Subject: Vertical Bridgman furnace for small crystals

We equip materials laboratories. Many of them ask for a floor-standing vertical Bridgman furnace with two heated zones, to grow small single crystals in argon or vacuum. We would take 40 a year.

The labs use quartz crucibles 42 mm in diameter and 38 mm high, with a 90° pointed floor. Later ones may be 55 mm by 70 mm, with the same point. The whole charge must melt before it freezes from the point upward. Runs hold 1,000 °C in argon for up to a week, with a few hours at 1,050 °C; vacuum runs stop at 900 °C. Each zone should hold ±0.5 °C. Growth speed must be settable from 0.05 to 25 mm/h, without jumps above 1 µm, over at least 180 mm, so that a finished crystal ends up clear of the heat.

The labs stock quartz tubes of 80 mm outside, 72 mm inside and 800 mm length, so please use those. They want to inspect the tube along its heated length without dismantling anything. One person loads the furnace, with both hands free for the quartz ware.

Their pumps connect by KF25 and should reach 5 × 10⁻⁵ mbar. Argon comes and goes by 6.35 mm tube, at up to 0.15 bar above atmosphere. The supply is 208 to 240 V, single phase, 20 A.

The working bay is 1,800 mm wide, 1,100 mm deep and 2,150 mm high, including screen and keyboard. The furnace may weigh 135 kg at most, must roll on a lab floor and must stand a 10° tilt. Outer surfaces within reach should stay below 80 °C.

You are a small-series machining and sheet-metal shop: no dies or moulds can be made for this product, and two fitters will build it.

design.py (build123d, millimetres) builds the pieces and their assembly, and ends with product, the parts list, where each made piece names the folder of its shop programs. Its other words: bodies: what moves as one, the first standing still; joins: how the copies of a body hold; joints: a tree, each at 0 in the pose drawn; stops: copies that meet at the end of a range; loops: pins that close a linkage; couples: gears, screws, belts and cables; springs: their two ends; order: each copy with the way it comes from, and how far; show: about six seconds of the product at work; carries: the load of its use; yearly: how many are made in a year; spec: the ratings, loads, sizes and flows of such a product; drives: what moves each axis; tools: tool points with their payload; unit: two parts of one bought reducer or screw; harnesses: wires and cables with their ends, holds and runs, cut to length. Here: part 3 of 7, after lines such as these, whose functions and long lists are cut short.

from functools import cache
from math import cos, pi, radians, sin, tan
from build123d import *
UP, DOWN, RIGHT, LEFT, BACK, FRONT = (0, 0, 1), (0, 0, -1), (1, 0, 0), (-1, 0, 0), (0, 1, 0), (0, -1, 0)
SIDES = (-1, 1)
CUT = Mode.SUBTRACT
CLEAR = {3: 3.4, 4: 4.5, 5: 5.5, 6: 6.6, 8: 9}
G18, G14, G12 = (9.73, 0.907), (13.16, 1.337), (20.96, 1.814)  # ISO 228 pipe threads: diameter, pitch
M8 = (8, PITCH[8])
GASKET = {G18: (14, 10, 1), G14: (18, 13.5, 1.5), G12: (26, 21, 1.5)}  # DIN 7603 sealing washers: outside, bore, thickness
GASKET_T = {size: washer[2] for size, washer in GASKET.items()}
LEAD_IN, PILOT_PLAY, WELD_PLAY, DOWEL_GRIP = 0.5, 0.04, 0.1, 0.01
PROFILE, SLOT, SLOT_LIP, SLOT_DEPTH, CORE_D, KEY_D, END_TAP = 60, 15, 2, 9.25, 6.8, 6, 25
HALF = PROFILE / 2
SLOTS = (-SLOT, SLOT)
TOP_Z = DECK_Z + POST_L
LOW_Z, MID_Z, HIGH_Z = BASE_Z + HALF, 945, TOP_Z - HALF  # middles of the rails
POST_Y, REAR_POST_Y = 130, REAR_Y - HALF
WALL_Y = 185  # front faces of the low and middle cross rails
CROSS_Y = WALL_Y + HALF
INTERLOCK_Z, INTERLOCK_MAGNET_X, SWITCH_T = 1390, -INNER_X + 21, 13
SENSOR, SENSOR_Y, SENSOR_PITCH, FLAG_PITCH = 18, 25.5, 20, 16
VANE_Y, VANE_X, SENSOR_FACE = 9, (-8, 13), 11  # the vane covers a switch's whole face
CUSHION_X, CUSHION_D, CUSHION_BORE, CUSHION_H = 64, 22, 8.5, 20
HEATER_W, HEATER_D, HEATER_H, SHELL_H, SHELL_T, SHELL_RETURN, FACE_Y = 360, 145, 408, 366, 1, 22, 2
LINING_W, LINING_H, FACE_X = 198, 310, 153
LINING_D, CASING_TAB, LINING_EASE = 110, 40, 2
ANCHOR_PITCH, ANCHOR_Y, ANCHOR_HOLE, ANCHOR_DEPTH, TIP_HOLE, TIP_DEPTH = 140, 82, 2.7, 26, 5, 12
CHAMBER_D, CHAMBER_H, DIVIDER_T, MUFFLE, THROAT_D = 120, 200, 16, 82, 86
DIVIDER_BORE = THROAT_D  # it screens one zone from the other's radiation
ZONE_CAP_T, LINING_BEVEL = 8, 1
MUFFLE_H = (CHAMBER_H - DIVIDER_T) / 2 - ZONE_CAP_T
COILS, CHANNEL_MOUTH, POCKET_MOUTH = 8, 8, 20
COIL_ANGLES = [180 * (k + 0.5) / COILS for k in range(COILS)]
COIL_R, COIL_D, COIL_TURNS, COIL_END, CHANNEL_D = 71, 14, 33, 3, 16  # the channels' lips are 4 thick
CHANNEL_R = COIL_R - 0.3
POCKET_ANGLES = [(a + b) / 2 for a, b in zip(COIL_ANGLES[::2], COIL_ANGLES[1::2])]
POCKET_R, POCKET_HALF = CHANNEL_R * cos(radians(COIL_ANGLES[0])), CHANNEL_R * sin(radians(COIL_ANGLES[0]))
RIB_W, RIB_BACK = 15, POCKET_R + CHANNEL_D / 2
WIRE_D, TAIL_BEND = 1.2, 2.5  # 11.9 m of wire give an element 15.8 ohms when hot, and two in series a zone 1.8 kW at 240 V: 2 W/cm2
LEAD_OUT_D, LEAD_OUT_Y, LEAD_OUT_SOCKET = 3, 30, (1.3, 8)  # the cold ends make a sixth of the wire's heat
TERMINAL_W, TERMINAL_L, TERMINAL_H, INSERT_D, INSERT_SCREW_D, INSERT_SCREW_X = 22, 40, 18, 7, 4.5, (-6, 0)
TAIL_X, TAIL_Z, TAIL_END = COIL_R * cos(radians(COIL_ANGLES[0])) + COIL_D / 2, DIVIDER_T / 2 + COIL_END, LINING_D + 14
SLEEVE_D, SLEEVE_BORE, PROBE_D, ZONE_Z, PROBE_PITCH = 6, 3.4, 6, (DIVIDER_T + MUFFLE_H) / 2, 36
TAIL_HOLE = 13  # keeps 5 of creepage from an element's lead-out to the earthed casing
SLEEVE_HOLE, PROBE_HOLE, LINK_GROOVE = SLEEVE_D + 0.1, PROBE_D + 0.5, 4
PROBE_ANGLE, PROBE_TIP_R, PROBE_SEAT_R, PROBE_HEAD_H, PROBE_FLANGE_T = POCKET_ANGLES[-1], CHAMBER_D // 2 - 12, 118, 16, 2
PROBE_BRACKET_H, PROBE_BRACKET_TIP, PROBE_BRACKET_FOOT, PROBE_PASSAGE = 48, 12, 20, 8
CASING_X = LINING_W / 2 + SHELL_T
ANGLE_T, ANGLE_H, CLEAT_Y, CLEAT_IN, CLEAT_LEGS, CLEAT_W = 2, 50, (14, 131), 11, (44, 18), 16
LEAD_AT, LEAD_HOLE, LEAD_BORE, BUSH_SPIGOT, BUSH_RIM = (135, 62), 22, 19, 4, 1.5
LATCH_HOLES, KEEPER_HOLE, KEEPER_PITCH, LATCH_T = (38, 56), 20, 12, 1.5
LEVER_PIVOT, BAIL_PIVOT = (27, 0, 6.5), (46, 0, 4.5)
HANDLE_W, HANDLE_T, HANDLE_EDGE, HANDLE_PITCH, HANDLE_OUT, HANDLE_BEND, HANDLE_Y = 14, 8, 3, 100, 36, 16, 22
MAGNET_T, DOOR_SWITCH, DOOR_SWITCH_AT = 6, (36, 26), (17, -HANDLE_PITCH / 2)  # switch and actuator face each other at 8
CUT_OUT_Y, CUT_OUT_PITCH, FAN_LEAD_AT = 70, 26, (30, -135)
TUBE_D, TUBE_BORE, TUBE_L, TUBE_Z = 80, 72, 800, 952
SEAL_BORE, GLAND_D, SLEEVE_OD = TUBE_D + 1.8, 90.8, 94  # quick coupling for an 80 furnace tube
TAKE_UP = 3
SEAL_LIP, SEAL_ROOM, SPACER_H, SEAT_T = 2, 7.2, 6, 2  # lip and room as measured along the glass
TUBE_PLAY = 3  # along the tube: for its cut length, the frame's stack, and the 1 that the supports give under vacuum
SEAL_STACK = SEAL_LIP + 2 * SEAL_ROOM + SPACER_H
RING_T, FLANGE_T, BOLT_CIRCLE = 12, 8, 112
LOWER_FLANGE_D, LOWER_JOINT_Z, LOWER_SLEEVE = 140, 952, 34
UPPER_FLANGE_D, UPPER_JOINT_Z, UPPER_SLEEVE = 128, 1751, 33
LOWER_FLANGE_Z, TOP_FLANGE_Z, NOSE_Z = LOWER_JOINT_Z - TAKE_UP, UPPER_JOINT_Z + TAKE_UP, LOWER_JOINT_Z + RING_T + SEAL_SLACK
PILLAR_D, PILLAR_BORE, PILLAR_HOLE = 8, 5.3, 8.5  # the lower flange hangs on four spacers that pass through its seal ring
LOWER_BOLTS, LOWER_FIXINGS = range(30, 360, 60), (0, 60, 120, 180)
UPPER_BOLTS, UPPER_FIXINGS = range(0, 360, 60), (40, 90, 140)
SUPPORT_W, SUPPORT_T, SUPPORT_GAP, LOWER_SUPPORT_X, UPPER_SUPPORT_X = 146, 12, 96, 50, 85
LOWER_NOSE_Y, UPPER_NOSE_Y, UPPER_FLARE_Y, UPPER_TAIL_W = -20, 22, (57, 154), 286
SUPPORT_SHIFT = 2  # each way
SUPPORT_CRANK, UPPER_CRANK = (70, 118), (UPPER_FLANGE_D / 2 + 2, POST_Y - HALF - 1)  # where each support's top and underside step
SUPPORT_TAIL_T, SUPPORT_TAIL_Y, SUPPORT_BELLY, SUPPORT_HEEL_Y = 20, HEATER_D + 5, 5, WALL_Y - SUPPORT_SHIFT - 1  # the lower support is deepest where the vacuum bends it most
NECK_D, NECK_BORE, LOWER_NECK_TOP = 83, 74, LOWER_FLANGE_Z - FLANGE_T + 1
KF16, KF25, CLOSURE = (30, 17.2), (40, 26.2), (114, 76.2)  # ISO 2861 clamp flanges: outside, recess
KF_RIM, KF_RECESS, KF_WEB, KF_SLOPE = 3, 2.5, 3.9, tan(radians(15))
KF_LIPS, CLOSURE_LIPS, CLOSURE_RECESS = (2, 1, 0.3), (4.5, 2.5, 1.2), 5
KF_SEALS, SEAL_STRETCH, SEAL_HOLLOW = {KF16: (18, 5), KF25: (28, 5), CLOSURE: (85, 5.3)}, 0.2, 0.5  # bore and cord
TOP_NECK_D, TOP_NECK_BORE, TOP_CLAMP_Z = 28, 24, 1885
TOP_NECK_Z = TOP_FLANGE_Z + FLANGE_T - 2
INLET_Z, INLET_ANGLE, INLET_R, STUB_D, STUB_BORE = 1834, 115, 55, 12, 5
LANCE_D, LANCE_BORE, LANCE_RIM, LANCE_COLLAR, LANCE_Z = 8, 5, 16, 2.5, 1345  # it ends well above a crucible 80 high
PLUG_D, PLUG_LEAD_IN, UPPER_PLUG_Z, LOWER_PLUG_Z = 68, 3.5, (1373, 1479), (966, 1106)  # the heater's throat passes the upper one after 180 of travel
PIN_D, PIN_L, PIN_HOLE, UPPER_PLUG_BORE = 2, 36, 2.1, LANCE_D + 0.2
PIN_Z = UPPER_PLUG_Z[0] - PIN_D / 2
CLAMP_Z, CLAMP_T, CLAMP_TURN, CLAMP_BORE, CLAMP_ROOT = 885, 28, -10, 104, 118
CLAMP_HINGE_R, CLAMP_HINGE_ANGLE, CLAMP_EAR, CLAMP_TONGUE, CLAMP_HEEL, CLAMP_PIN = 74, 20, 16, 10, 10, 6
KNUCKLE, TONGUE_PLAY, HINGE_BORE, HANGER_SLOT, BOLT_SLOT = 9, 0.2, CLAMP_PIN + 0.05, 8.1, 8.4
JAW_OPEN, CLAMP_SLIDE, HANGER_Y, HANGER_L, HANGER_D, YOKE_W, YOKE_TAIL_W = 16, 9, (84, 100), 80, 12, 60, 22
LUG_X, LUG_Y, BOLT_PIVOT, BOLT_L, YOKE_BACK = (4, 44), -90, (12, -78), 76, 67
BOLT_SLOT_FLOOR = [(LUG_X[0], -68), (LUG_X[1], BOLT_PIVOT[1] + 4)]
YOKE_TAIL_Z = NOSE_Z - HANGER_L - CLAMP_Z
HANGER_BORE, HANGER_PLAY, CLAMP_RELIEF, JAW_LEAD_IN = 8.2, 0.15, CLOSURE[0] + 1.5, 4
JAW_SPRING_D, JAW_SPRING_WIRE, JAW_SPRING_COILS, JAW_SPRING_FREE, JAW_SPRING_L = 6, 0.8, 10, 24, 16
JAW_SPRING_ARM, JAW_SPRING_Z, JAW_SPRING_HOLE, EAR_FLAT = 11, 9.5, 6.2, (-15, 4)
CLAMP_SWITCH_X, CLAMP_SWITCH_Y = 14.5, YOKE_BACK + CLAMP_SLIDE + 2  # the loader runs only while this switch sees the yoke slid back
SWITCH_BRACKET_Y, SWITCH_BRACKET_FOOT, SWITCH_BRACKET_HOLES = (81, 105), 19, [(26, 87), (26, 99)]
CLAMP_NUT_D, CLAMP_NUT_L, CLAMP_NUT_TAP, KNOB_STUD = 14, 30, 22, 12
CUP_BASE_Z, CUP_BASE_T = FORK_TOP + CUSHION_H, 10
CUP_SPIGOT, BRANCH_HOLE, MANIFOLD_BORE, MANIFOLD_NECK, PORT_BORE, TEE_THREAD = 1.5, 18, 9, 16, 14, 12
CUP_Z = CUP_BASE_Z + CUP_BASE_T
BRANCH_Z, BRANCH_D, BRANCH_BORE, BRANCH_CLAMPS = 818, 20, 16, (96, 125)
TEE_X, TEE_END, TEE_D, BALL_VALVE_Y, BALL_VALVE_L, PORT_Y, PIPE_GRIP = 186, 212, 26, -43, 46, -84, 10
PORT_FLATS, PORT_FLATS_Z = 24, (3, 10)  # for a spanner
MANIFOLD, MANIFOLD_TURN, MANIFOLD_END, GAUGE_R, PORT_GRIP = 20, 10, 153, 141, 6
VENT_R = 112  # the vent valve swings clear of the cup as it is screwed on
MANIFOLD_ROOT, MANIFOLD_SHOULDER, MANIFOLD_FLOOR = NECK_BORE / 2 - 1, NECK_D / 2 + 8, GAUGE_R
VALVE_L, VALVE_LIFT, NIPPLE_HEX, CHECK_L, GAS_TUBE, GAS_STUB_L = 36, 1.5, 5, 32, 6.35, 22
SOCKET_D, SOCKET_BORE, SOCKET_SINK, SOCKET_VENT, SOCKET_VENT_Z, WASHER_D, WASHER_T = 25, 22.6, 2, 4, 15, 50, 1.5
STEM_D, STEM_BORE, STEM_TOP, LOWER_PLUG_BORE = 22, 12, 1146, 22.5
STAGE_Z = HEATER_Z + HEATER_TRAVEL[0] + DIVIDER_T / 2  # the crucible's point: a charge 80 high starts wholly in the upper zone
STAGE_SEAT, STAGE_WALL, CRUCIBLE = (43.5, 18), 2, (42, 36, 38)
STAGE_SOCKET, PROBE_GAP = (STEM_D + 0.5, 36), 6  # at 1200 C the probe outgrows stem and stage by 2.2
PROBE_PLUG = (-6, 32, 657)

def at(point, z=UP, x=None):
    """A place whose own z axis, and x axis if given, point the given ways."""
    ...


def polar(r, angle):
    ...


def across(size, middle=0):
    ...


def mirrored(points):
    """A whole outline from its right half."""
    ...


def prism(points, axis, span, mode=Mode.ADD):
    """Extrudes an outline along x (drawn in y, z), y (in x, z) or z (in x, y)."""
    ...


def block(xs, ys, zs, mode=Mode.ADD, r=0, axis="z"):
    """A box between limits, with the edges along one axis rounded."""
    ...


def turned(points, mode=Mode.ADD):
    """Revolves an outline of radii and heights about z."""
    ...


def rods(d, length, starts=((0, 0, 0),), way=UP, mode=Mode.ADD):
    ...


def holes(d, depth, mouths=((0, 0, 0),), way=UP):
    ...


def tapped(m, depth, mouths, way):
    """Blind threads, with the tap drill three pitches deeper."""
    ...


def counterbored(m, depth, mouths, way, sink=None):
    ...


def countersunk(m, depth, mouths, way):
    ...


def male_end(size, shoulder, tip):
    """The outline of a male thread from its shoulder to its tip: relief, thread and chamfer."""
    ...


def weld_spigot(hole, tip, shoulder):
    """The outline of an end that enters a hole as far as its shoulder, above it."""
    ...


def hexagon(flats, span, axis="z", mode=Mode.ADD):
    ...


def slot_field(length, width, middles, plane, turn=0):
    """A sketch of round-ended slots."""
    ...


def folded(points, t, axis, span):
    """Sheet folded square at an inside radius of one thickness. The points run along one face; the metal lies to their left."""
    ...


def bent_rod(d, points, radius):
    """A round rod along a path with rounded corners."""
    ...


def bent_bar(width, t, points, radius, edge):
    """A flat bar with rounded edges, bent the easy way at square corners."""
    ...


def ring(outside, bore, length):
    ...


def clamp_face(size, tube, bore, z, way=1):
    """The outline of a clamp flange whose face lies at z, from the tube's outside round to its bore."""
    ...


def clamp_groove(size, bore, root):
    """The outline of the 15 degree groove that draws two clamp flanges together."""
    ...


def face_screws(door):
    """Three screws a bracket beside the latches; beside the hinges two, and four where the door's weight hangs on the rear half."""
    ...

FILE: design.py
def tail_holes(y):
    return [(a * TAIL_X, y, b * TAIL_Z) for a in SIDES for b in SIDES]


def probe_way(side=-1):
    """From the tube's axis toward a probe's head: on the left, or on the right of a piece that is fitted upside down."""
    x, y = polar(1, PROBE_ANGLE)
    return Vector(-side * x, y)


def cut_out_screws(x):
    return [(x, CUT_OUT_Y, z) for z in across(CUT_OUT_PITCH)]


def anchor_screws(z):
    return [(x, ANCHOR_Y, z) for x in across(ANCHOR_PITCH)]


@cache
def inner_casing(door):
    """Wraps the lining; its flanges are the face plates, and its tabs hold the throat blocks."""
    t, x, z = SHELL_T, LINING_W / 2, LINING_H / 2
    with BuildPart() as piece:
        folded(mirrored([(-FACE_X, FACE_Y), (-x, FACE_Y), (-x, LINING_D)]), t, "z", across(LINING_H - 2 * t))
        folded([(LINING_D - CASING_TAB, z), (LINING_D, z), (LINING_D, -z), (LINING_D - CASING_TAB, -z)], t, "x", across(LINING_W - 2 * t))
        holes(CLEAR[3], t, [(u, FACE_Y, v) for u, v in face_screws(door)], BACK)
        holes(LEAD_HOLE, t, [(LEAD_AT[0], FACE_Y, -LEAD_AT[1] if door else LEAD_AT[1])], BACK)
        holes(TAIL_HOLE, t, tail_holes(LINING_D), BACK)
        holes(ANCHOR_HOLE, t, [(s * TAIL_X, LINING_D, 0) for s in SIDES], BACK)
        holes(ANCHOR_HOLE, LINING_H + 2 * t, anchor_screws(-z - t))
        if not door:
            holes(PROBE_PASSAGE, t, [(-x, -(x + t / 2) * tan(radians(PROBE_ANGLE)), s * ZONE_Z) for s in SIDES], LEFT)
            holes(ANCHOR_HOLE, t, cut_out_screws(-x), LEFT)
    return piece.part


def make_rear_casing():
    return inner_casing(False)


def make_door_casing():
    return inner_casing(True)


@cache
def make_probe_bracket():
    """Its foot is spot welded to the casing's side; its leaf stands square to the probe, and keeps the probe's head off the hot sheet."""
    t, out = ANGLE_T, probe_way()
    along = out.rotate(Axis.Z, -90)

    def face(x, r, radius):
        """Heel, bend and tip of the face that lies at x and at the radius r."""
        return [(x, heel), (x, (r - x * out.X) / out.Y, radius), tuple(out * r - along * PROBE_BRACKET_TIP)[:2]]

    heel = (PROBE_SEAT_R - t + CASING_X * out.X) / out.Y + PROBE_BRACKET_FOOT
    with BuildPart() as piece:
        prism(face(-CASING_X, PROBE_SEAT_R - t, 2 * t) + face(-CASING_X - t, PROBE_SEAT_R, t)[::-1], "z", across(PROBE_BRACKET_H))
        holes(PROBE_HOLE, t, [out * PROBE_SEAT_R], -out)
        holes(3, t, [out * PROBE_SEAT_R + (0, 0, z) for z in across(PROBE_PITCH)], -out)
    return piece.part


def lining_outline(front):
    """The lining's section from y = front, its back corners eased for the casing's bends."""
    return mirrored([(LINING_W / 2, front), (LINING_W / 2, LINING_D - LINING_EASE), (LINING_W / 2 - LINING_EASE, LINING_D)])


@cache
def make_throat_block():
    height = (LINING_H - CHAMBER_H) / 2
    with BuildPart() as piece:
        prism(lining_outline(0), "z", (0, height))
        block(across(LINING_W), (LINING_D - LINING_EASE, LINING_D), (height - LINING_EASE, height), CUT)
        holes(THROAT_D, height)
        holes(ANCHOR_HOLE, ANCHOR_DEPTH, anchor_screws(height), DOWN)
    return piece.part


def coil_links():
    """The straight wire behind neighbouring coils, at the far and the near end in turn."""
    links = []
    for k, (a, b) in enumerate(zip(COIL_ANGLES, COIL_ANGLES[1:])):
        outward = Vector(*polar(COIL_D / 2, (a + b) / 2), COIL_END if k % 2 else MUFFLE_H - COIL_END)
        links.append((Vector(polar(COIL_R, a)) + outward, Vector(polar(COIL_R, b)) + outward))
    return links


def coil_tail(side, end=LEAD_OUT_Y + LEAD_OUT_SOCKET[1] - 1):
    """From the back of an outermost coil sideways, round a corner, and into its lead-out."""
    x, y = polar(COIL_R, COIL_ANGLES[0])
    return [Vector(side * u, v, COIL_END) for u, v in ((x, y + COIL_D / 2), (TAIL_X, y + COIL_D / 2), (TAIL_X, end))]


def muffle_grooves():
    """The wire's ways in a muffle's near end."""
    tails = [coil_tail(s, MUFFLE + LINK_GROOVE) for s in SIDES]
    return coil_links()[1::2] + [stretch for tail in tails for stretch in zip(tail, tail[1:])]


def channel_mouths():
    """The ends of the slots that open the channels to the chamber."""
    return [(Vector(polar(CHANNEL_R, a)), Vector(polar(CHAMBER_D / 2 - 1, a))) for a in COIL_ANGLES]


def pockets():
    """The middles of each two channels that are joined."""
    return [[Vector(POCKET_R, s * POCKET_HALF).rotate(Axis.Z, a) for s in SIDES] for a in POCKET_ANGLES]


def pocket_mouths():
    """Where each pocket is opened to the chamber, between its two channels' mouths."""
    return [Vector(polar(CHAMBER_D / 2, a)) for a in POCKET_ANGLES]


def slot_between(start, end, width):
    return slot_field((end - start).length + width, width, [(0, 0)], Plane((start + end) / 2, end - start, UP))


@cache
def make_muffle():
    """Half of one zone: four pockets, which their ribs part into eight keyhole channels, and grooves at z = 0 for the element's links and tails."""
    with BuildPart() as piece:
        block(across(2 * MUFFLE), (0, MUFFLE), (0, MUFFLE_H))
        holes(CHAMBER_D, MUFFLE_H)
        holes(POCKET_MOUTH, MUFFLE_H, pocket_mouths())
        for width, slots in ((CHANNEL_D, pockets()), (CHANNEL_MOUTH, channel_mouths())):
            for start, end in slots:
                extrude(slot_between(start, end, width), MUFFLE_H, mode=CUT)
        for start, end in muffle_grooves():
            extrude(slot_between(start, end, LINK_GROOVE), COIL_END, both=True, mode=CUT)
    return piece.part


@cache
def make_muffle_rib():
    """Drawn on the x axis. Its flutes take two coils, and the rebates at its ends clear their link and a tail."""
    with BuildPart() as piece:
        block((CHAMBER_D / 2, RIB_BACK), across(RIB_W), (0, MUFFLE_H))
        holes(CHANNEL_D, MUFFLE_H, [(POCKET_R, s * POCKET_HALF, 0) for s in SIDES])
        for z in (0, MUFFLE_H):
            block((RIB_BACK - LINK_GROOVE, RIB_BACK), across(RIB_W), across(4 * COIL_END, z), CUT)
    return piece.part


@cache
def make_heating_element():
    """Cement beds every turn in its channel, so none can slump."""
    wall = WIRE_D + 0.1
    foot = COIL_END - wall / 2
    feet = [(*polar(COIL_R, a), foot) for a in COIL_ANGLES]
    with BuildPart() as piece:
        rods(COIL_D + wall, MUFFLE_H - 2 * foot, feet)  # the coils' turns
        holes(COIL_D - wall, MUFFLE_H, feet)
        for start, end in coil_links():
            rods(WIRE_D, (end - start).length, [start], end - start)
        for s in SIDES:
            add(bent_rod(WIRE_D, coil_tail(s), TAIL_BEND))
    return piece.part


@cache
def make_lead_rod():
    """An element's cold end: the tail is welded into the hole at z = 0."""
    with BuildPart() as piece:
        rods(LEAD_OUT_D, TAIL_END - LEAD_OUT_Y)
        holes(*LEAD_OUT_SOCKET)
    return piece.part


@cache
def make_zone_divider():
    with BuildPart() as piece:
        block(across(2 * MUFFLE), (0, MUFFLE), across(DIVIDER_T))
        holes(DIVIDER_BORE, DIVIDER_T, [(0, 0, -DIVIDER_T / 2)])
    return piece.part


@cache
def make_zone_cap():
    """Closes the channels at a zone's outer end."""
    with BuildPart() as piece:
        block(across(2 * MUFFLE), (0, MUFFLE), (0, ZONE_CAP_T))
        holes(CHAMBER_D, ZONE_CAP_T)
    return piece.part


@cache
def make_side_lining():
    with BuildPart() as piece:
        block(across(LINING_W / 2 - MUFFLE), (0, MUFFLE), across(CHAMBER_H))
        chamfer(piece.faces().sort_by(Axis.Y)[0].edges(), LINING_BEVEL)
    return piece.part


@cache
def make_probe_lining():
    """The rear half's left side lining, which is fitted upside down."""
    middle = (LINING_W / 2 + MUFFLE) / 2
    with BuildPart() as piece:
        add(make_side_lining())
        holes(PROBE_HOLE, PROBE_SEAT_R, [(-middle, 0, s * ZONE_Z) for s in SIDES], probe_way(1))
        holes(TIP_HOLE, TIP_DEPTH, cut_out_screws(LINING_W / 2 - middle), LEFT)
    return piece.part


@cache
def make_back_lining():
    depth = LINING_D - MUFFLE
    with BuildPart() as piece:
        prism(lining_outline(MUFFLE), "z", across(CHAMBER_H))
        holes(SLEEVE_HOLE, depth, tail_holes(MUFFLE), BACK)
        holes(TIP_HOLE, TIP_DEPTH, [(s * TAIL_X, LINING_D, 0) for s in SIDES], FRONT)
    return piece.part


def with_probe_hole(part, way):
    with BuildPart() as piece:
        add(part)
        holes(PROBE_HOLE, PROBE_SEAT_R, [(0, 0, MUFFLE_H / 2)], way)
    return piece.part


@cache
def make_probe_muffle():
    return with_probe_hole(make_muffle(), probe_way())


@cache
def make_lower_probe_muffle():
    with BuildPart() as piece:
        mirror(make_probe_muffle(), Plane.YZ)
    return piece.part


@cache
def make_probe_rib():
    return with_probe_hole(make_muffle_rib(), RIGHT)


def make_lead_sleeve():
    return ring(SLEEVE_D, SLEEVE_BORE, LINING_D + SHELL_T - MUFFLE)


@cache
def make_heater_terminal():
    """Two-way porcelain block on z = 0; the element's lead-outs enter from below. Its screws face the end covers, where a long driver comes in."""
    with BuildPart() as piece:
        block(across(TERMINAL_W), across(TERMINAL_L), (0, TERMINAL_H), r=2)
        for y in across(2 * TAIL_Z):
            holes(INSERT_D, TERMINAL_W, [(-TERMINAL_W / 2, y, TERMINAL_H / 2)], RIGHT)
            holes(SLEEVE_BORE, 15, [(0, y, 0)])
            holes(INSERT_SCREW_D + 0.2, TERMINAL_L / 2, [(x, y, TERMINAL_H / 2) for x in INSERT_SCREW_X], (0, y, 0))
        holes(4, TERMINAL_H)
    return piece.part


@cache
def make_terminal_insert():
    """A barrel along x, with two screws toward +y: one clamps the lead, the other the element's lead-out."""
    end = TERMINAL_W / 2 - 1
    with BuildPart() as piece:
        rods(INSERT_D, 2 * end, [(-end, 0, 0)], RIGHT)
        for x in INSERT_SCREW_X:
            rods(INSERT_SCREW_D, 6.5, [(x, 0, 0)], BACK)
            block(across(0.8, x), (5.5, 6.5), across(INSERT_SCREW_D), CUT)
        holes(3, end - 2, [(-end, 0, 0)], RIGHT)
        holes(LEAD_OUT_D, INSERT_D, [(0, 0, -INSERT_D / 2)])
    return piece.part


@cache
def make_zone_probe():
    """Two type K junctions, for controller and limiter, in a ceramic sheath with a flanged terminal head on z = 0."""
    reach = PROBE_SEAT_R - PROBE_TIP_R
    with BuildPart() as piece:
        turned([(0, -reach), (PROBE_D / 2, -reach, 2), (PROBE_D / 2, 0), (12, 0), (12, PROBE_HEAD_H, 2), (0, PROBE_HEAD_H)])
        block(across(PROBE_PITCH + 12), across(16), (0, PROBE_FLANGE_T), r=6)
        holes(CLEAR[3], PROBE_FLANGE_T, [(x, 0, 0) for x in across(PROBE_PITCH)])
    return piece.part


@cache
def make_thermal_cut_out():
    """A bimetal disc in a ceramic case, flanged to the rear casing at z = 0; it opens if the cooling air fails."""
    with BuildPart() as piece:
        turned([(0, 0), (8, 0), (8, 14, 1), (1.5, 14), (1.5, 17), (0, 17)])
        block(across(CUT_OUT_PITCH + 9), across(12), (0, 2), r=4)
        holes(4, 2, [(x, 0, 0) for x in across(CUT_OUT_PITCH)])
    return piece.part


@cache
def make_door_switch():
    """Its +y face looks across the parting at the actuator, through the shells' non-magnetic returns."""
    with BuildPart() as piece:
        block(*map(across, DOOR_SWITCH), (0, SWITCH_T), r=3)
        holes(3, 7, [(x, 0, 0) for x in across(SENSOR_PITCH)])
    return piece.part


@cache
def make_door_actuator():
    """Coded magnets behind its +y face; the door handle's lower screw holds it."""
    with BuildPart() as piece:
        block(*map(across, DOOR_SWITCH), (0, SWITCH_T), r=3)
        counterbored(5, SWITCH_T, [(0, DOOR_SWITCH_AT[0] - HANDLE_Y, SWITCH_T)], DOWN, SWITCH_T - MAGNET_T)
    return piece.part


def make_door_magnet():
    return ring(25, CLEAR[5], MAGNET_T)


@cache
def make_latch_base():
    """The latch lies on z = 0, along x from the parting plane."""
    x, _, z = LEVER_PIVOT
    with BuildPart() as piece:
        block((x - 5, LATCH_HOLES[1] + 6), across(20), (0, LATCH_T), r=2)
        for s in SIDES:
            block(across(6, x), (s * 8.5, s * 10), (0, z + 3), r=1.4, axis="y")
        rods(3, 25, [(x, -12.5, z)], BACK)
        holes(CLEAR[3], LATCH_T, [(u, 0, 0) for u in LATCH_HOLES])
    return piece.part


@cache
def make_latch_lever():
    x, _, z = LEVER_PIVOT
    with BuildPart() as piece:
        prism([(x - 4, 2, 3), (50, 0.5), (70, 0.1), (73, 9, 2), (52, 13, 20), (x - 4, 13, 4)], "y", across(24))
        prism([(x - 5, 0), (74, 0), (74, 7.3), (52, 11.5), (x - 5, 11.5)], "y", across(20.4), CUT)
        holes(3.1, 24, [(x, -12, z), (BAIL_PIVOT[0], -12, BAIL_PIVOT[2])], BACK)
        holes(6.5, 14, [(u, 0, 0) for u in LATCH_HOLES])
    return piece.part


@cache
def make_latch_bail():
    x, _, z = BAIL_PIVOT
    return bent_rod(3, [(x, -8, z), (x, -15, z), (-12, -15, z), (-12, 15, z), (x, 15, z), (x, 8, z)], 2.5)


@cache
def make_latch_keeper():
    with BuildPart() as piece:
        block((-KEEPER_HOLE - 6, -4), across(22), (0, LATCH_T), r=2)
        prism([(-10.5, 0), (-6, 0), (-7.5, 8, 2), (-13, 8), (-13, 6.5), (-10.5, 6.5, 1)], "y", across(12))
        holes(CLEAR[3], LATCH_T, [(-KEEPER_HOLE, y, 0) for y in across(KEEPER_PITCH)])
    return piece.part


@cache
def make_door_handle():
    low, high = across(HANDLE_PITCH)
    with BuildPart() as piece:
        add(bent_bar(HANDLE_W, HANDLE_T, [(low, 0, 0), (low, 0, HANDLE_OUT), (high, 0, HANDLE_OUT), (high, 0, 0)], HANDLE_BEND, HANDLE_EDGE))
        tapped(5, 11, [(low, 0, 0), (high, 0, 0)], UP)
    return piece.part


# ---------------------------------------------------------------- Tube and flanges
def make_quartz_tube():
    return ring(TUBE_D, TUBE_BORE, TUBE_L)


def bolt_circle(angles, z):
    return [(*polar(BOLT_CIRCLE / 2, a), z) for a in angles]


def seal_cone(d):
    """How far a seal's cone stands from the spacer at diameter d."""
    return SEAL_ROOM - (d - TUBE_D) / 2


def seal_ring(d, sleeve, angles):
    """A flange on z = 0 whose sleeve holds two O-rings and their spacer round the tube, under a coned lip."""
    r, bore, gland, spacer = d / 2, SEAL_BORE / 2, GLAND_D / 2, sleeve - SEAL_LIP - SEAL_ROOM
    turned([(gland + 0.6, 0), (r - 1, 0), (r, 1), (r, RING_T - 1), (r - 1, RING_T), (SLEEVE_OD / 2, RING_T), (SLEEVE_OD / 2, sleeve - 1), (SLEEVE_OD / 2 - 1, sleeve),
            (bore + LEAD_IN, sleeve), (bore, sleeve - LEAD_IN), (bore, spacer + seal_cone(SEAL_BORE)), (gland, spacer + seal_cone(GLAND_D)), (gland, 2)])
    holes(5, RING_T, bolt_circle(angles, 0))


@cache
def make_lower_seal_ring():
    with BuildPart() as piece:
        seal_ring(LOWER_FLANGE_D, LOWER_SLEEVE, LOWER_BOLTS)
        holes(PILLAR_HOLE, RING_T, bolt_circle(LOWER_FIXINGS, 0))
    return piece.part


def make_flange_spacer():
    return ring(PILLAR_D, PILLAR_BORE, NOSE_Z - LOWER_FLANGE_Z)


@cache
def make_upper_seal_ring():
    with BuildPart() as piece:
        seal_ring(UPPER_FLANGE_D, UPPER_SLEEVE, (*UPPER_BOLTS, *UPPER_FIXINGS))
    return piece.part


def make_seal_spacer():
    return ring(GLAND_D - 0.2, SEAL_BORE, SPACER_H)


def make_tube_seat():
    return ring(SEAL_BORE - 0.2, NECK_BORE, SEAT_T)


def flange_outline(d, sleeve, ledge):
    """A flange under z = 0, from the ledge for the tube's seat, over the coned spigot that presses the seals, round to its back."""
    r, spigot, spacer = d / 2, GLAND_D / 2 - 0.1, TAKE_UP + sleeve - SEAL_STACK + SEAL_ROOM
    land = spigot - 0.8
    tip = spacer - seal_cone(2 * land)
    return [(SEAL_BORE / 2, -ledge), (SEAL_BORE / 2, spacer - seal_cone(SEAL_BORE)), (land, tip), (spigot - 0.3, tip), (spigot, tip - 0.3), (spigot, 0),
            (r - 1, 0), (r, -1), (r, 1 - FLANGE_T), (r - 1, -FLANGE_T)]


@cache
def make_lower_flange():
    ledge, socket, bore = LOWER_FLANGE_Z - TUBE_Z + SEAT_T, LOWER_NECK_TOP - LOWER_FLANGE_Z, NECK_BORE / 2
    with BuildPart() as piece:
        turned([(bore, -ledge), *flange_outline(LOWER_FLANGE_D, LOWER_SLEEVE, ledge), ((NECK_D + WELD_PLAY) / 2, -FLANGE_T), ((NECK_D + WELD_PLAY) / 2, socket), (bore, socket)])
        countersunk(5, FLANGE_T, bolt_circle(LOWER_BOLTS, -FLANGE_T), UP)
        holes(5, FLANGE_T, bolt_circle(LOWER_FIXINGS, -FLANGE_T))
    return piece.part


@cache
def make_lower_neck():
    """Welded into the lower flange at z = 0; the closure cup is clamped to its lower end."""
    with BuildPart() as piece:
        turned([(NECK_BORE / 2, 0), (NECK_D / 2, 0), *clamp_face(CLOSURE, NECK_D, NECK_BORE, CLAMP_Z + KF_WEB / 2 - LOWER_NECK_TOP, -1)])
    return piece.part


@cache
def make_top_flange():
    """Drawn spigot up, like the lower flange."""
    ledge, socket, bore = TUBE_Z + TUBE_L + SEAT_T + TUBE_PLAY - TOP_FLANGE_Z, TOP_FLANGE_Z - TOP_NECK_Z, LANCE_D / 2 + 0.5
    with BuildPart() as piece:
        turned([(bore, -ledge), *flange_outline(UPPER_FLANGE_D, UPPER_SLEEVE, ledge), ((TOP_NECK_D + WELD_PLAY) / 2, -FLANGE_T), ((TOP_NECK_D + WELD_PLAY) / 2, socket), (bore, socket)])
        countersunk(5, FLANGE_T, bolt_circle(UPPER_BOLTS, -FLANGE_T), UP)
    return piece.part


@cache
def make_top_neck():
    """Ends in a KF25 flange; the gas inlet lies toward +x."""
    with BuildPart() as piece:
        turned([(TOP_NECK_BORE / 2, 0), (TOP_NECK_D / 2, 0), *clamp_face(KF25, TOP_NECK_D, TOP_NECK_BORE, TOP_CLAMP_Z - KF_WEB / 2 - TOP_NECK_Z)])
        holes(STUB_D, TOP_NECK_D, [(0, 0, INLET_Z - TOP_NECK_Z)], RIGHT)
    return piece.part

@cache
def threaded_stub(face, inside, outside):
    """Welded through a wall; G1/8 into a valve, whose face is z = 0. The three radii are about the tube's axis."""
    r, shoulder, root = GASKET[G18][0] / 2, -GASKET_T[G18], inside - 1.5 - face
    with BuildPart() as piece:
        turned([(STUB_BORE / 2, root), *weld_spigot(STUB_D, root, outside - face), (r, outside - face), (r, shoulder), *male_end(G18, shoulder, PORT_GRIP), (STUB_BORE / 2, PORT_GRIP)])
    return piece.part


def make_inlet_stub():
    return threaded_stub(INLET_R - VALVE_L / 2, TOP_NECK_BORE / 2, TOP_NECK_D / 2)


@cache
def make_blank_flange():
    """KF25."""
    with BuildPart() as piece:
        face = clamp_face(KF25, TOP_NECK_D, 0, 0, -1)
        turned([(0, face[0][1]), *face])
    return piece.part


@cache
def centring_ring(size, bore):
    """Its lips enter both flanges, and the hollow in its web holds the O-ring."""
    lip, web, root, cord = size[1] / 2 - 0.1, KF_WEB / 2, (KF_SEALS[size][0] + SEAL_STRETCH) / 2, KF_SEALS[size][1]
    height, taper, lead_in = CLOSURE_LIPS if size == CLOSURE else KF_LIPS
    half = [(bore / 2, web + height), (lip - lead_in, web + height), (lip, web + height - taper), (lip, web), (root + SEAL_HOLLOW, web)]
    with BuildPart() as piece:
        turned(half + [(r, -z) for r, z in reversed(half)])
        Torus(root + cord / 2, cord / 2, mode=CUT)
    return piece.part


def make_kf16_ring():
    return centring_ring(KF16, 15)


def make_kf25_ring():
    return centring_ring(KF25, 24)


def make_closure_ring():
    return centring_ring(CLOSURE, TUBE_BORE)


@cache
def make_kf_clamp_half(size, tube, wing_nut):
    """Half of a hinged clamp on the +y side: hinge at -x, bolt at +x."""
    r = size[0] / 2 + 7
    with BuildPart() as piece:
        turned([(tube / 2 + 1.5, -8), (r, -8, 3), (r, 8, 3), (tube / 2 + 1.5, 8)])
        block((-r - 6, -r + 3), across(14), across(9), r=3)
        block((r - 3, r + 10), across(18), across(11), r=2)
        turned(clamp_groove(size, tube + 3, size[0] + 4.5), CUT)
        block(across(100), (-50, 0), across(20), CUT)
        if wing_nut:
            rods(5, 30, [(r + 5, 9, 0)], BACK)
            rods(9, 20, [(r + 5, 9, 0)], BACK)
            prism([(23, -4), (32, -12, 2), (42, -11, 3), (33, 0), (42, 11, 3), (32, 12, 2), (23, 4)], "x", across(2.5, r + 5))
    return piece.part


def support_slots():
    middles = [(s * LOWER_SUPPORT_X, CROSS_Y + line) for s in SIDES for line in SLOTS]
    return slot_field(CLEAR[8] + 2 * SUPPORT_SHIFT, CLEAR[8], middles, Plane.XY, 90)


@cache
def make_lower_support():
    """A cranked fork: its tail lies on the middle rail, z = 0, and the lower flange hangs under its nose."""
    nose, gap, (rise, crank) = NOSE_Z - MID_Z - HALF, SUPPORT_GAP / 2, SUPPORT_CRANK
    tip, heel, tail = LOWER_NOSE_Y, SUPPORT_HEEL_Y, WALL_Y + PROFILE - SUPPORT_SHIFT
    with BuildPart() as piece:
        prism([(tip, nose), (crank, nose), (crank, -SUPPORT_BELLY), (heel, -SUPPORT_BELLY), (heel, 0), (tail, 0), (tail, SUPPORT_TAIL_T), (SUPPORT_TAIL_Y, SUPPORT_TAIL_T),
               (SUPPORT_TAIL_Y, SUPPORT_T), (rise, SUPPORT_T), (rise, nose + SUPPORT_T), (tip, nose + SUPPORT_T)], "x", across(SUPPORT_W))
        holes(SUPPORT_GAP, SUPPORT_T, [(0, 0, nose)])
        block((-gap, gap), (tip, 0), (nose, SUPPORT_T), CUT)
        counterbored(5, SUPPORT_T, bolt_circle(LOWER_FIXINGS, nose + SUPPORT_T), DOWN)
        extrude(support_slots(), SUPPORT_TAIL_T, mode=CUT)
        tapped(4, 10, [Vector(*p, nose).rotate(Axis.Z, CLAMP_TURN) for p in SWITCH_BRACKET_HOLES], UP)
        tapped(6, 11, [(*polar(y, 90 + CLAMP_TURN), nose) for y in HANGER_Y], UP)
    return piece.part


@cache
def make_upper_support():
    """Its tail lies on the top rail, z = 0, and the upper seal ring stands on its dropped nose."""
    seat, rail = UPPER_JOINT_Z - RING_T - TOP_Z, POST_Y - HALF
    half = [(SUPPORT_W / 2, UPPER_NOSE_Y, 3), (SUPPORT_W / 2, UPPER_FLARE_Y[0], 12), (UPPER_TAIL_W / 2, UPPER_FLARE_Y[1], 3), (UPPER_TAIL_W / 2, rail + PROFILE, 3)]
    with BuildPart() as piece:
        prism(mirrored(half), "z", (seat - FLANGE_T, SUPPORT_T))
        block(across(UPPER_TAIL_W), (UPPER_CRANK[1], rail + PROFILE), (seat - FLANGE_T, 0), CUT)
        block(across(UPPER_TAIL_W), (0, UPPER_CRANK[0]), (seat, SUPPORT_T), CUT)
        holes(SUPPORT_GAP, FLANGE_T, [(0, 0, seat)], DOWN)
        holes(CLEAR[5], FLANGE_T, bolt_circle(UPPER_FIXINGS, seat), DOWN)
        counterbored(8, SUPPORT_T, [(s * UPPER_SUPPORT_X, POST_Y + line, SUPPORT_T) for s in SIDES for line in SLOTS], DOWN)
    return piece.part


def lance_outline():
    return [(LANCE_D / 2, LANCE_Z - TOP_NECK_Z), (LANCE_D / 2, 0), (LANCE_RIM / 2, 0), (LANCE_RIM / 2, LANCE_COLLAR)]


@cache
def make_gas_lance():
    """Hangs by its collar in the top flange, leads the gas down and carries the upper plug."""
    with BuildPart() as piece:
        turned([(LANCE_BORE / 2, LANCE_Z - TOP_NECK_Z), *lance_outline(), (LANCE_BORE / 2, LANCE_COLLAR)])
        holes(PIN_HOLE, LANCE_D, [(-LANCE_D / 2, 0, PIN_Z - TOP_NECK_Z)], RIGHT)
    return piece.part


@cache
def make_plug_pin():
    with BuildPart() as piece:
        Cylinder(PIN_D / 2, PIN_L)
    return piece.part


@cache
def fibre_plug(bore, span):
    """Shields a flange's seals from the heat; its chamfers lead it into the tube."""
    with BuildPart() as piece:
        rods(PLUG_D, span[1] - span[0])
        chamfer(piece.edges().filter_by(GeomType.CIRCLE), PLUG_LEAD_IN)
        holes(bore, span[1] - span[0])
    return piece.part


def make_upper_plug():
    return fibre_plug(UPPER_PLUG_BORE, UPPER_PLUG_Z)


def make_lower_plug():
    return fibre_plug(LOWER_PLUG_BORE, LOWER_PLUG_Z)


# ---------------------------------------------------------------- Ring clamp
CLAMP_HINGE = Vector(polar(CLAMP_HINGE_R, CLAMP_HINGE_ANGLE))
JAW_RELEASED = CLAMP_HINGE + (Vector(0, -CLAMP_SLIDE) - CLAMP_HINGE).rotate(Axis.Z, -JAW_OPEN)  # the tube's axis, seen from the opened jaw


def heel_bevel(u):
    """A point of the bevel on a jaw's heel, which meets the yoke's shoulder when the jaw is open."""
    return u, (KNUCKLE - u * sin(radians(JAW_OPEN))) / cos(radians(JAW_OPEN))


EAR_FACE = heel_bevel(EAR_FLAT[1])[1]


def at_hinge(*points):
    """Points about the right hinge's pin, given outward and toward the yoke."""
    return [(*tuple(CLAMP_HINGE + Vector(p[:2]).rotate(Axis.Z, CLAMP_HINGE_ANGLE))[:2], *p[2:]) for p in points]


def knuckle(side=1):
    """Where the yoke's tongue lies between a jaw's two ears."""
    return [(side * x, y) for x, y in at_hinge((-32, -KNUCKLE), (16, -KNUCKLE), (16, KNUCKLE), (-32, KNUCKLE))]


def jaw_spring_seat(side):
    """Where a spring bears on its jaw's upper ear; z points into the yoke."""
    (x, y), (u, v) = at_hinge((-JAW_SPRING_ARM, EAR_FACE))[0], polar(1, CLAMP_HINGE_ANGLE + 90)
    return Plane((side * x, y, JAW_SPRING_Z), z_dir=(side * u, v, 0))


def clamp_bore(released):
    """Bore and groove, with the lips eased where the flange, whose middle is given, would still catch the opened segment."""
    holes(CLAMP_BORE, CLAMP_T, [(0, 0, -CLAMP_T / 2)])
    turned(clamp_groove(CLOSURE, CLAMP_BORE, CLAMP_ROOT), CUT)
    holes(CLAMP_RELIEF, CLAMP_T, [(released.X, released.Y, -CLAMP_T / 2)])


@cache
def make_clamp_yoke():
    """The rear segment, which slides back on two hanger screws."""
    r, end = CLAMP_EAR / 2, HANGER_Y[1] + 9
    tongue = at_hinge((-32, KNUCKLE), (-r, KNUCKLE, 5.5), (-r, -r, r - 0.5), (r, -r, r - 0.5), (r, 20, 5))
    with BuildPart() as piece:
        prism(mirrored([*tongue, (YOKE_W / 2, YOKE_BACK, 10), (YOKE_TAIL_W / 2, YOKE_BACK, 5.5), (YOKE_TAIL_W / 2, end, 3)]), "z", across(CLAMP_T))
        block(across(YOKE_W), (YOKE_BACK, end), (-CLAMP_T / 2, YOKE_TAIL_Z), CUT)
        for s in SIDES:
            for way in SIDES:
                prism(knuckle(s), "z", (way * (CLAMP_TONGUE - TONGUE_PLAY) / 2, way * CLAMP_T / 2), CUT)
        clamp_bore(Vector(0, -CLAMP_SLIDE))
        holes(HINGE_BORE, CLAMP_T, [(s * CLAMP_HINGE.X, CLAMP_HINGE.Y, -CLAMP_T / 2) for s in SIDES])
        extrude(hanger_slot(), CLAMP_T, mode=CUT)
        for spring in map(jaw_spring_seat, SIDES):
            holes(JAW_SPRING_HOLE, JAW_SPRING_L, [spring.origin], spring.z_dir)
    return piece.part


def make_jaw_spring():
    return ring(JAW_SPRING_D, JAW_SPRING_D - 2 * JAW_SPRING_WIRE, JAW_SPRING_L)


def hanger_slot():
    start, end = HANGER_Y[0] - CLAMP_SLIDE, HANGER_Y[1]
    return slot_field(end - start + HANGER_SLOT, HANGER_SLOT, [(0, (start + end) / 2)], Plane.XY, 90)


def make_hanger_sleeve():
    """Keeps the yoke from lifting; in its play the open clamp sinks to midway between the two rims."""
    return ring(HANGER_D, HANGER_BORE, NOSE_Z - CLAMP_Z - CLAMP_T / 2 - HANGER_PLAY)


def clamp_switch_screws(x):
    return [(x, CLAMP_SWITCH_Y + SENSOR_Y - SENSOR_FACE, z) for z in across(SENSOR_PITCH)]


@cache
def make_switch_bracket():
    """Hangs from the lower support beside the yoke's tail."""
    x, top = CLAMP_SWITCH_X, NOSE_Z - CLAMP_Z - ANGLE_T
    with BuildPart() as piece:
        folded([(x, -SENSOR), (x, top), (x + SWITCH_BRACKET_FOOT, top)], ANGLE_T, "y", SWITCH_BRACKET_Y)
        holes(3, ANGLE_T, clamp_switch_screws(x), LEFT)
        holes(CLEAR[4], ANGLE_T, [(*p, top) for p in SWITCH_BRACKET_HOLES])
    return piece.part


@cache
def make_clamp_jaw():
    """The right jaw; turned over, it is the left one."""
    ears = at_hinge((-24, -KNUCKLE), (EAR_FLAT[0], EAR_FACE), heel_bevel(EAR_FLAT[1]), heel_bevel(CLAMP_HEEL), (CLAMP_HEEL, -14, 5))
    with BuildPart() as piece:
        prism([*ears, (70, -30, 5), (LUG_X[1], -58, 8), (LUG_X[1], LUG_Y, 1), (LUG_X[0], LUG_Y, 1), (LUG_X[0], -40)], "z", across(CLAMP_T))
        clamp_bore(JAW_RELEASED)
        with Locations(*[at(JAW_RELEASED + (0, 0, s * CLAMP_T / 2), (0, 0, -s)) for s in SIDES]):
            Cone(CLAMP_RELIEF / 2 + JAW_LEAD_IN, CLAMP_RELIEF / 2 - 1, JAW_LEAD_IN + 1, align=(Align.CENTER, Align.CENTER, Align.MIN), mode=CUT)
        prism(knuckle(), "z", across(CLAMP_TONGUE), CUT)
        prism([*BOLT_SLOT_FLOOR, (LUG_X[1], LUG_Y), (LUG_X[0], LUG_Y)], "z", across(BOLT_SLOT), CUT)
        holes(CLAMP_PIN - DOWEL_GRIP, CLAMP_T, [(*p, -CLAMP_T / 2) for p in (*at_hinge((0, 0)), BOLT_PIVOT)])
    return piece.part


@cache
def make_swing_bolt():
    """Eye bolt M8 along z, its eye about y."""
    with BuildPart() as piece:
        rods(15, 8.2, [(0, -4.1, 0)], BACK)
        rods(8, BOLT_L)
        holes(CLAMP_PIN + 0.1, 10, [(0, -5, 0)], BACK)
    return piece.part


@cache
def make_clamp_nut():
    """A long nut that bears on the left jaw, z = 0, with a stud for the knob."""
    r, tip = CLAMP_NUT_D / 2, CLAMP_NUT_L + KNOB_STUD
    with BuildPart() as piece:
        turned([(0, 0), (r - 0.5, 0), (r, 0.5), (r, CLAMP_NUT_L), *male_end(M8, CLAMP_NUT_L, tip), (0, tip)])
        tapped(8, CLAMP_NUT_TAP, [(0, 0, 0)], UP)
    return piece.part


@cache
def make_clamp_knob():
    with BuildPart() as piece:
        turned([(0, 0), (9, 0), (11, 6), (19, 12, 3), (19, 28, 5), (0, 30)])
        holes(9, 30, [(*polar(20, a), 0) for a in range(0, 360, 45)])
        holes(8, 14)
    return piece.part


# ---------------------------------------------------------------- Closure cup, gas and vacuum parts
@cache
def make_closure_cup():
    with BuildPart() as piece:
        turned([(NECK_BORE / 2, 0), (NECK_D / 2, 0), *clamp_face(CLOSURE, NECK_D, NECK_BORE, CLAMP_Z - KF_WEB / 2 - CUP_Z)])
        holes(BRANCH_HOLE, NECK_D, [(0, 0, BRANCH_Z - CUP_Z)], RIGHT)
        for way in (BACK, (*polar(1, MANIFOLD_TURN - 90), 0)):
            holes(STUB_D, NECK_D, [(0, 0, BRANCH_Z - CUP_Z)], way)
    return piece.part


@cache
def make_cup_base():
    """A disc with two wings; its spigot centres the cup, and its recess the stem's socket."""
    with BuildPart() as piece:
        with BuildSketch() as plan:
            Circle(NECK_D / 2 + 4.5)
            RectangleRounded(2 * CUSHION_X + CUSHION_D + 4, CUSHION_D + 6, 10)
            fillet(plan.vertices().sort_by_distance((0, 0, 0))[:4], 7)
        extrude(amount=CUP_BASE_T)
        rods(NECK_BORE - WELD_PLAY, CUP_BASE_T + CUP_SPIGOT)
        holes(SOCKET_D + WELD_PLAY, SOCKET_SINK + CUP_SPIGOT, [(0, 0, CUP_BASE_T + CUP_SPIGOT)], DOWN)
        holes(G18[0], CUP_BASE_T)  # G1/8
        holes(6, CUP_BASE_T, [(s * CUSHION_X, 0, 0) for s in SIDES])
    return piece.part


@cache
def make_stem_socket():
    with BuildPart() as piece:
        add(ring(SOCKET_D, SOCKET_BORE, LOWER_PLUG_Z[0] - WASHER_T - CUP_Z + SOCKET_SINK))
        holes(SOCKET_VENT, SOCKET_D, [(-SOCKET_D / 2, 0, SOCKET_VENT_Z)], RIGHT)
    return piece.part


def make_plug_washer():
    return ring(WASHER_D, SOCKET_BORE, WASHER_T)


def make_stem():
    return ring(STEM_D, STEM_BORE, STEM_TOP - CUP_Z + SOCKET_SINK)


def stage_outlines():
    """Outside and inside of a 90 degree funnel on a wide shank, whose socket slips over the stem and stands on its end; z = 0 is the funnel's apex."""
    shank, socket, seat, stem = STEM_D / 2, STAGE_SOCKET[0] / 2, STAGE_SEAT[0] / 2, STEM_TOP - STAGE_Z
    bore, rim, foot, drop = shank - STAGE_WALL, seat + STAGE_WALL, stem - STAGE_SOCKET[1], round(STAGE_WALL / sin(radians(45)), 1)
    top = bore + STAGE_SEAT[1]
    return ([(socket + STAGE_WALL, foot), (socket + STAGE_WALL, stem + STAGE_WALL, 2), (shank, stem + 3 * STAGE_WALL, 2), (shank, shank - drop, 2), (rim, rim - drop, 4), (rim, top)],
            [(socket, foot), (socket, stem), (bore, stem), (bore, bore, 4), (seat, seat, 2), (seat, top)])


@cache
def make_stage():
    outer, inner = stage_outlines()
    with BuildPart() as piece:
        turned(outer + inner[::-1])
    return piece.part


def crucible_outlines():
    """Outside and inside. The floor is a 90 degree cone, in whose point one grain starts."""
    outside, bore, height = CRUCIBLE
    floor = round((outside - bore) / 2 / sin(radians(45)), 1)
    return [(0, 0), (outside / 2, outside / 2, 6), (outside / 2, height)], [(0, floor), (bore / 2, floor + bore / 2, 3), (bore / 2, height)]


@cache
def make_crucible():
    outer, inner = crucible_outlines()
    with BuildPart() as piece:
        turned(outer + inner[::-1])
    return piece.part


@cache
def make_probe_gland():
    """Compression fitting, G1/8 above z = 0."""
    with BuildPart() as piece:
        rods(G18[0], PORT_GRIP + 2, [(0, 0, -2)])
        hexagon(14, (-6, -GASKET_T[G18]))
        rods(11, 6, [(0, 0, -6)], DOWN)
        hexagon(14, (-24, -11))
        holes(PROBE_D, 31, [(0, 0, -24)])
    return piece.part


@cache
def make_crucible_probe():
    """Sheathed type K; its tail is set back so that the plug passes behind the base rail. z = 0 is the cup's underside."""
    x, y, z = PROBE_PLUG
    tip, plug = STAGE_Z - PROBE_GAP - CUP_BASE_Z, z + 24 - CUP_BASE_Z
    with BuildPart() as piece:
        turned([(0, -50), (PROBE_D / 2, -50), (PROBE_D / 2, tip, 2), (0, tip)])
        add(bent_rod(4, [(0, 0, -48), (0, 0, -68), (x, y, plug + 8), (x, y, plug)], 10))
    return piece.part


@cache
def make_probe_plug():
    with BuildPart() as piece:
        prism(mirrored([(9, -24, 6), (17, -6, 14), (15, 12, 14), (7, 24, 4)]), "y", across(13))
        chamfer(piece.faces().filter_by(Axis.Y).edges(), 1.5)
        holes(4, 1, [(0, -6.5, z) for z in (-10, 10)], BACK)
    return piece.part


@cache
def make_branch_stub():
    """Welded into the cup; KF16 face on z = 0."""
    axis = KF_WEB / 2 - BRANCH_CLAMPS[0]
    root, wall = axis + NECK_BORE / 2 - 2, axis + NECK_D / 2
    with BuildPart() as piece:
        turned([(BRANCH_BORE / 2, root), *weld_spigot(BRANCH_HOLE, root, wall), (BRANCH_D / 2, wall), *clamp_face(KF16, BRANCH_D, BRANCH_BORE, 0)])
    return piece.part


@cache
def make_branch_nipple():
    """KF16 at both ends."""
    low, high = across(BRANCH_CLAMPS[1] - BRANCH_CLAMPS[0] - KF_WEB)
    with BuildPart() as piece:
        turned(clamp_face(KF16, BRANCH_D, BRANCH_BORE, low, -1)[::-1] + clamp_face(KF16, BRANCH_D, BRANCH_BORE, high))
    return piece.part


@cache
def make_branch_tee():
    """KF16 face on z = 0, G1/4 for the transmitter at the far end, and the valve's stub toward +x."""
    face = BRANCH_CLAMPS[1] + KF_WEB / 2
    middle, end = TEE_X - face, TEE_END - face
    with BuildPart() as piece:
        turned([*clamp_face(KF16, BRANCH_D, BRANCH_BORE, 0, -1)[::-1], (BRANCH_D / 2, middle - 17), (TEE_D / 2, middle - 14), (TEE_D / 2, end - 1), (TEE_D / 2 - 1, end),
                (G14[0] / 2, end), (G14[0] / 2, end - TEE_THREAD), (BRANCH_BORE / 2, end - TEE_THREAD)])
        holes(BRANCH_HOLE, TEE_D, [(0, 0, middle)], RIGHT)
    return piece.part


@cache
def make_valve_stub():
    """Welded into the tee; G1/2 into the ball valve, whose face is z = 0."""
    axis, r, shoulder = BALL_VALVE_Y + BALL_VALVE_L / 2, GASKET[G12][0] / 2, -GASKET_T[G12]
    root, wall = axis + BRANCH_BORE / 2, axis + TEE_D / 2
    with BuildPart() as piece:
        turned([(PORT_BORE / 2, root), *weld_spigot(BRANCH_HOLE, root, wall), (BRANCH_D / 2, wall), (BRANCH_D / 2, shoulder - 2.5), (r, shoulder - 2.5), (r, shoulder),
                *male_end(G12, shoulder, PIPE_GRIP), (PORT_BORE / 2, PIPE_GRIP)])
    return piece.part


@cache
def make_vacuum_port():
    """G1/2 under z = 0, the ball valve's face, to a KF25 flange."""
    face, shoulder = BALL_VALVE_Y - BALL_VALVE_L / 2 - PORT_Y, GASKET_T[G12]
    with BuildPart() as piece:
        turned([(PORT_BORE / 2, -PIPE_GRIP), *male_end(G12, shoulder, -PIPE_GRIP)[::-1], (TOP_NECK_D / 2, shoulder), *clamp_face(KF25, TOP_NECK_D, TOP_NECK_BORE, face),
                (TOP_NECK_BORE / 2, 13), (PORT_BORE / 2, 8)])
        for s in SIDES:
            block((s * PORT_FLATS / 2, s * TOP_NECK_D / 2), across(TOP_NECK_D), PORT_FLATS_Z, CUT)
    return piece.part


@cache
def make_port_cap():
    """Snaps over the KF25 rim, whose face is z = 0."""
    r = KF25[0] / 2
    with BuildPart() as piece:
        turned([(0, 0), (r, 0), (r, -KF_RIM), (r - 0.5, -KF_RIM - 0.2), (r + 0.3, -7), (r + 1.5, -7), (r + 1.5, 1.2, 1), (0, 1.2)])
    return piece.part


@cache
def make_ball_valve_body():
    """Flow along y, stem up."""
    half = BALL_VALVE_L / 2
    with BuildPart() as piece:
        hexagon(26, across(BALL_VALVE_L), "y")
        rods(32, 24, [(0, -12, 0)], BACK)
        rods(14, 20)
        Sphere(11.55, mode=CUT)
        holes(14, BALL_VALVE_L, [(0, -half, 0)], BACK)
        holes(7.1, 20)
        for s in SIDES:
            holes(G12[0], PIPE_GRIP + 0.5, [(0, s * half, 0)], (0, -s, 0))
    return piece.part


@cache
def make_ball_valve_handle():
    with BuildPart() as piece:
        Sphere(11.5)
        rods(7, 24)
        prism(mirrored([(6, 20.1), (14, 22, 1), (14, 33, 2), (8, 33, 2), (5, 27)]), "y", across(8))
        holes(14, 24, [(-12, 0, 0)], RIGHT)
    return piece.part


@cache
def make_pressure_transmitter():
    """G1/4 under z = 0."""
    with BuildPart() as piece:
        turned([(0, -PIPE_GRIP), (G14[0] / 2, -PIPE_GRIP), (G14[0] / 2, 8), (10.5, 8), (10.5, 52, 1), (5, 54), (5, 60), (0, 60)])
        hexagon(22, (GASKET_T[G14], 8))
        holes(3, 12, [(0, 0, -PIPE_GRIP)])
    return piece.part


def manifold_ports():
    """Thread, mouth and way in: G1/4 on top for the gauge, G1/8 at the left for the vent valve."""
    return [(G14, (0, -GAUGE_R, MANIFOLD / 2), DOWN), (G18, (-MANIFOLD / 2, -VENT_R, 0), RIGHT)]


@cache
def make_gas_manifold():
    """A square bar that runs out from the cup's axis along -y."""
    with BuildPart() as piece:
        block(across(MANIFOLD), (-MANIFOLD_END, -MANIFOLD_SHOULDER), across(MANIFOLD))
        rods(MANIFOLD_NECK, MANIFOLD_SHOULDER - NECK_D / 2, [(0, -NECK_D / 2, 0)], FRONT)
        rods(STUB_D - WELD_PLAY, MANIFOLD_SHOULDER - MANIFOLD_ROOT, [(0, -MANIFOLD_ROOT, 0)], FRONT)
        holes(MANIFOLD_BORE, MANIFOLD_FLOOR - MANIFOLD_ROOT, [(0, -MANIFOLD_ROOT, 0)], FRONT)
        for (d, pitch), mouth, way in manifold_ports():
            holes(d, MANIFOLD / 2 + 1.5, [mouth], way)
            holes(round(d - pitch, 1), (MANIFOLD + MANIFOLD_BORE) / 2 + 0.5, [mouth], way)
    return piece.part
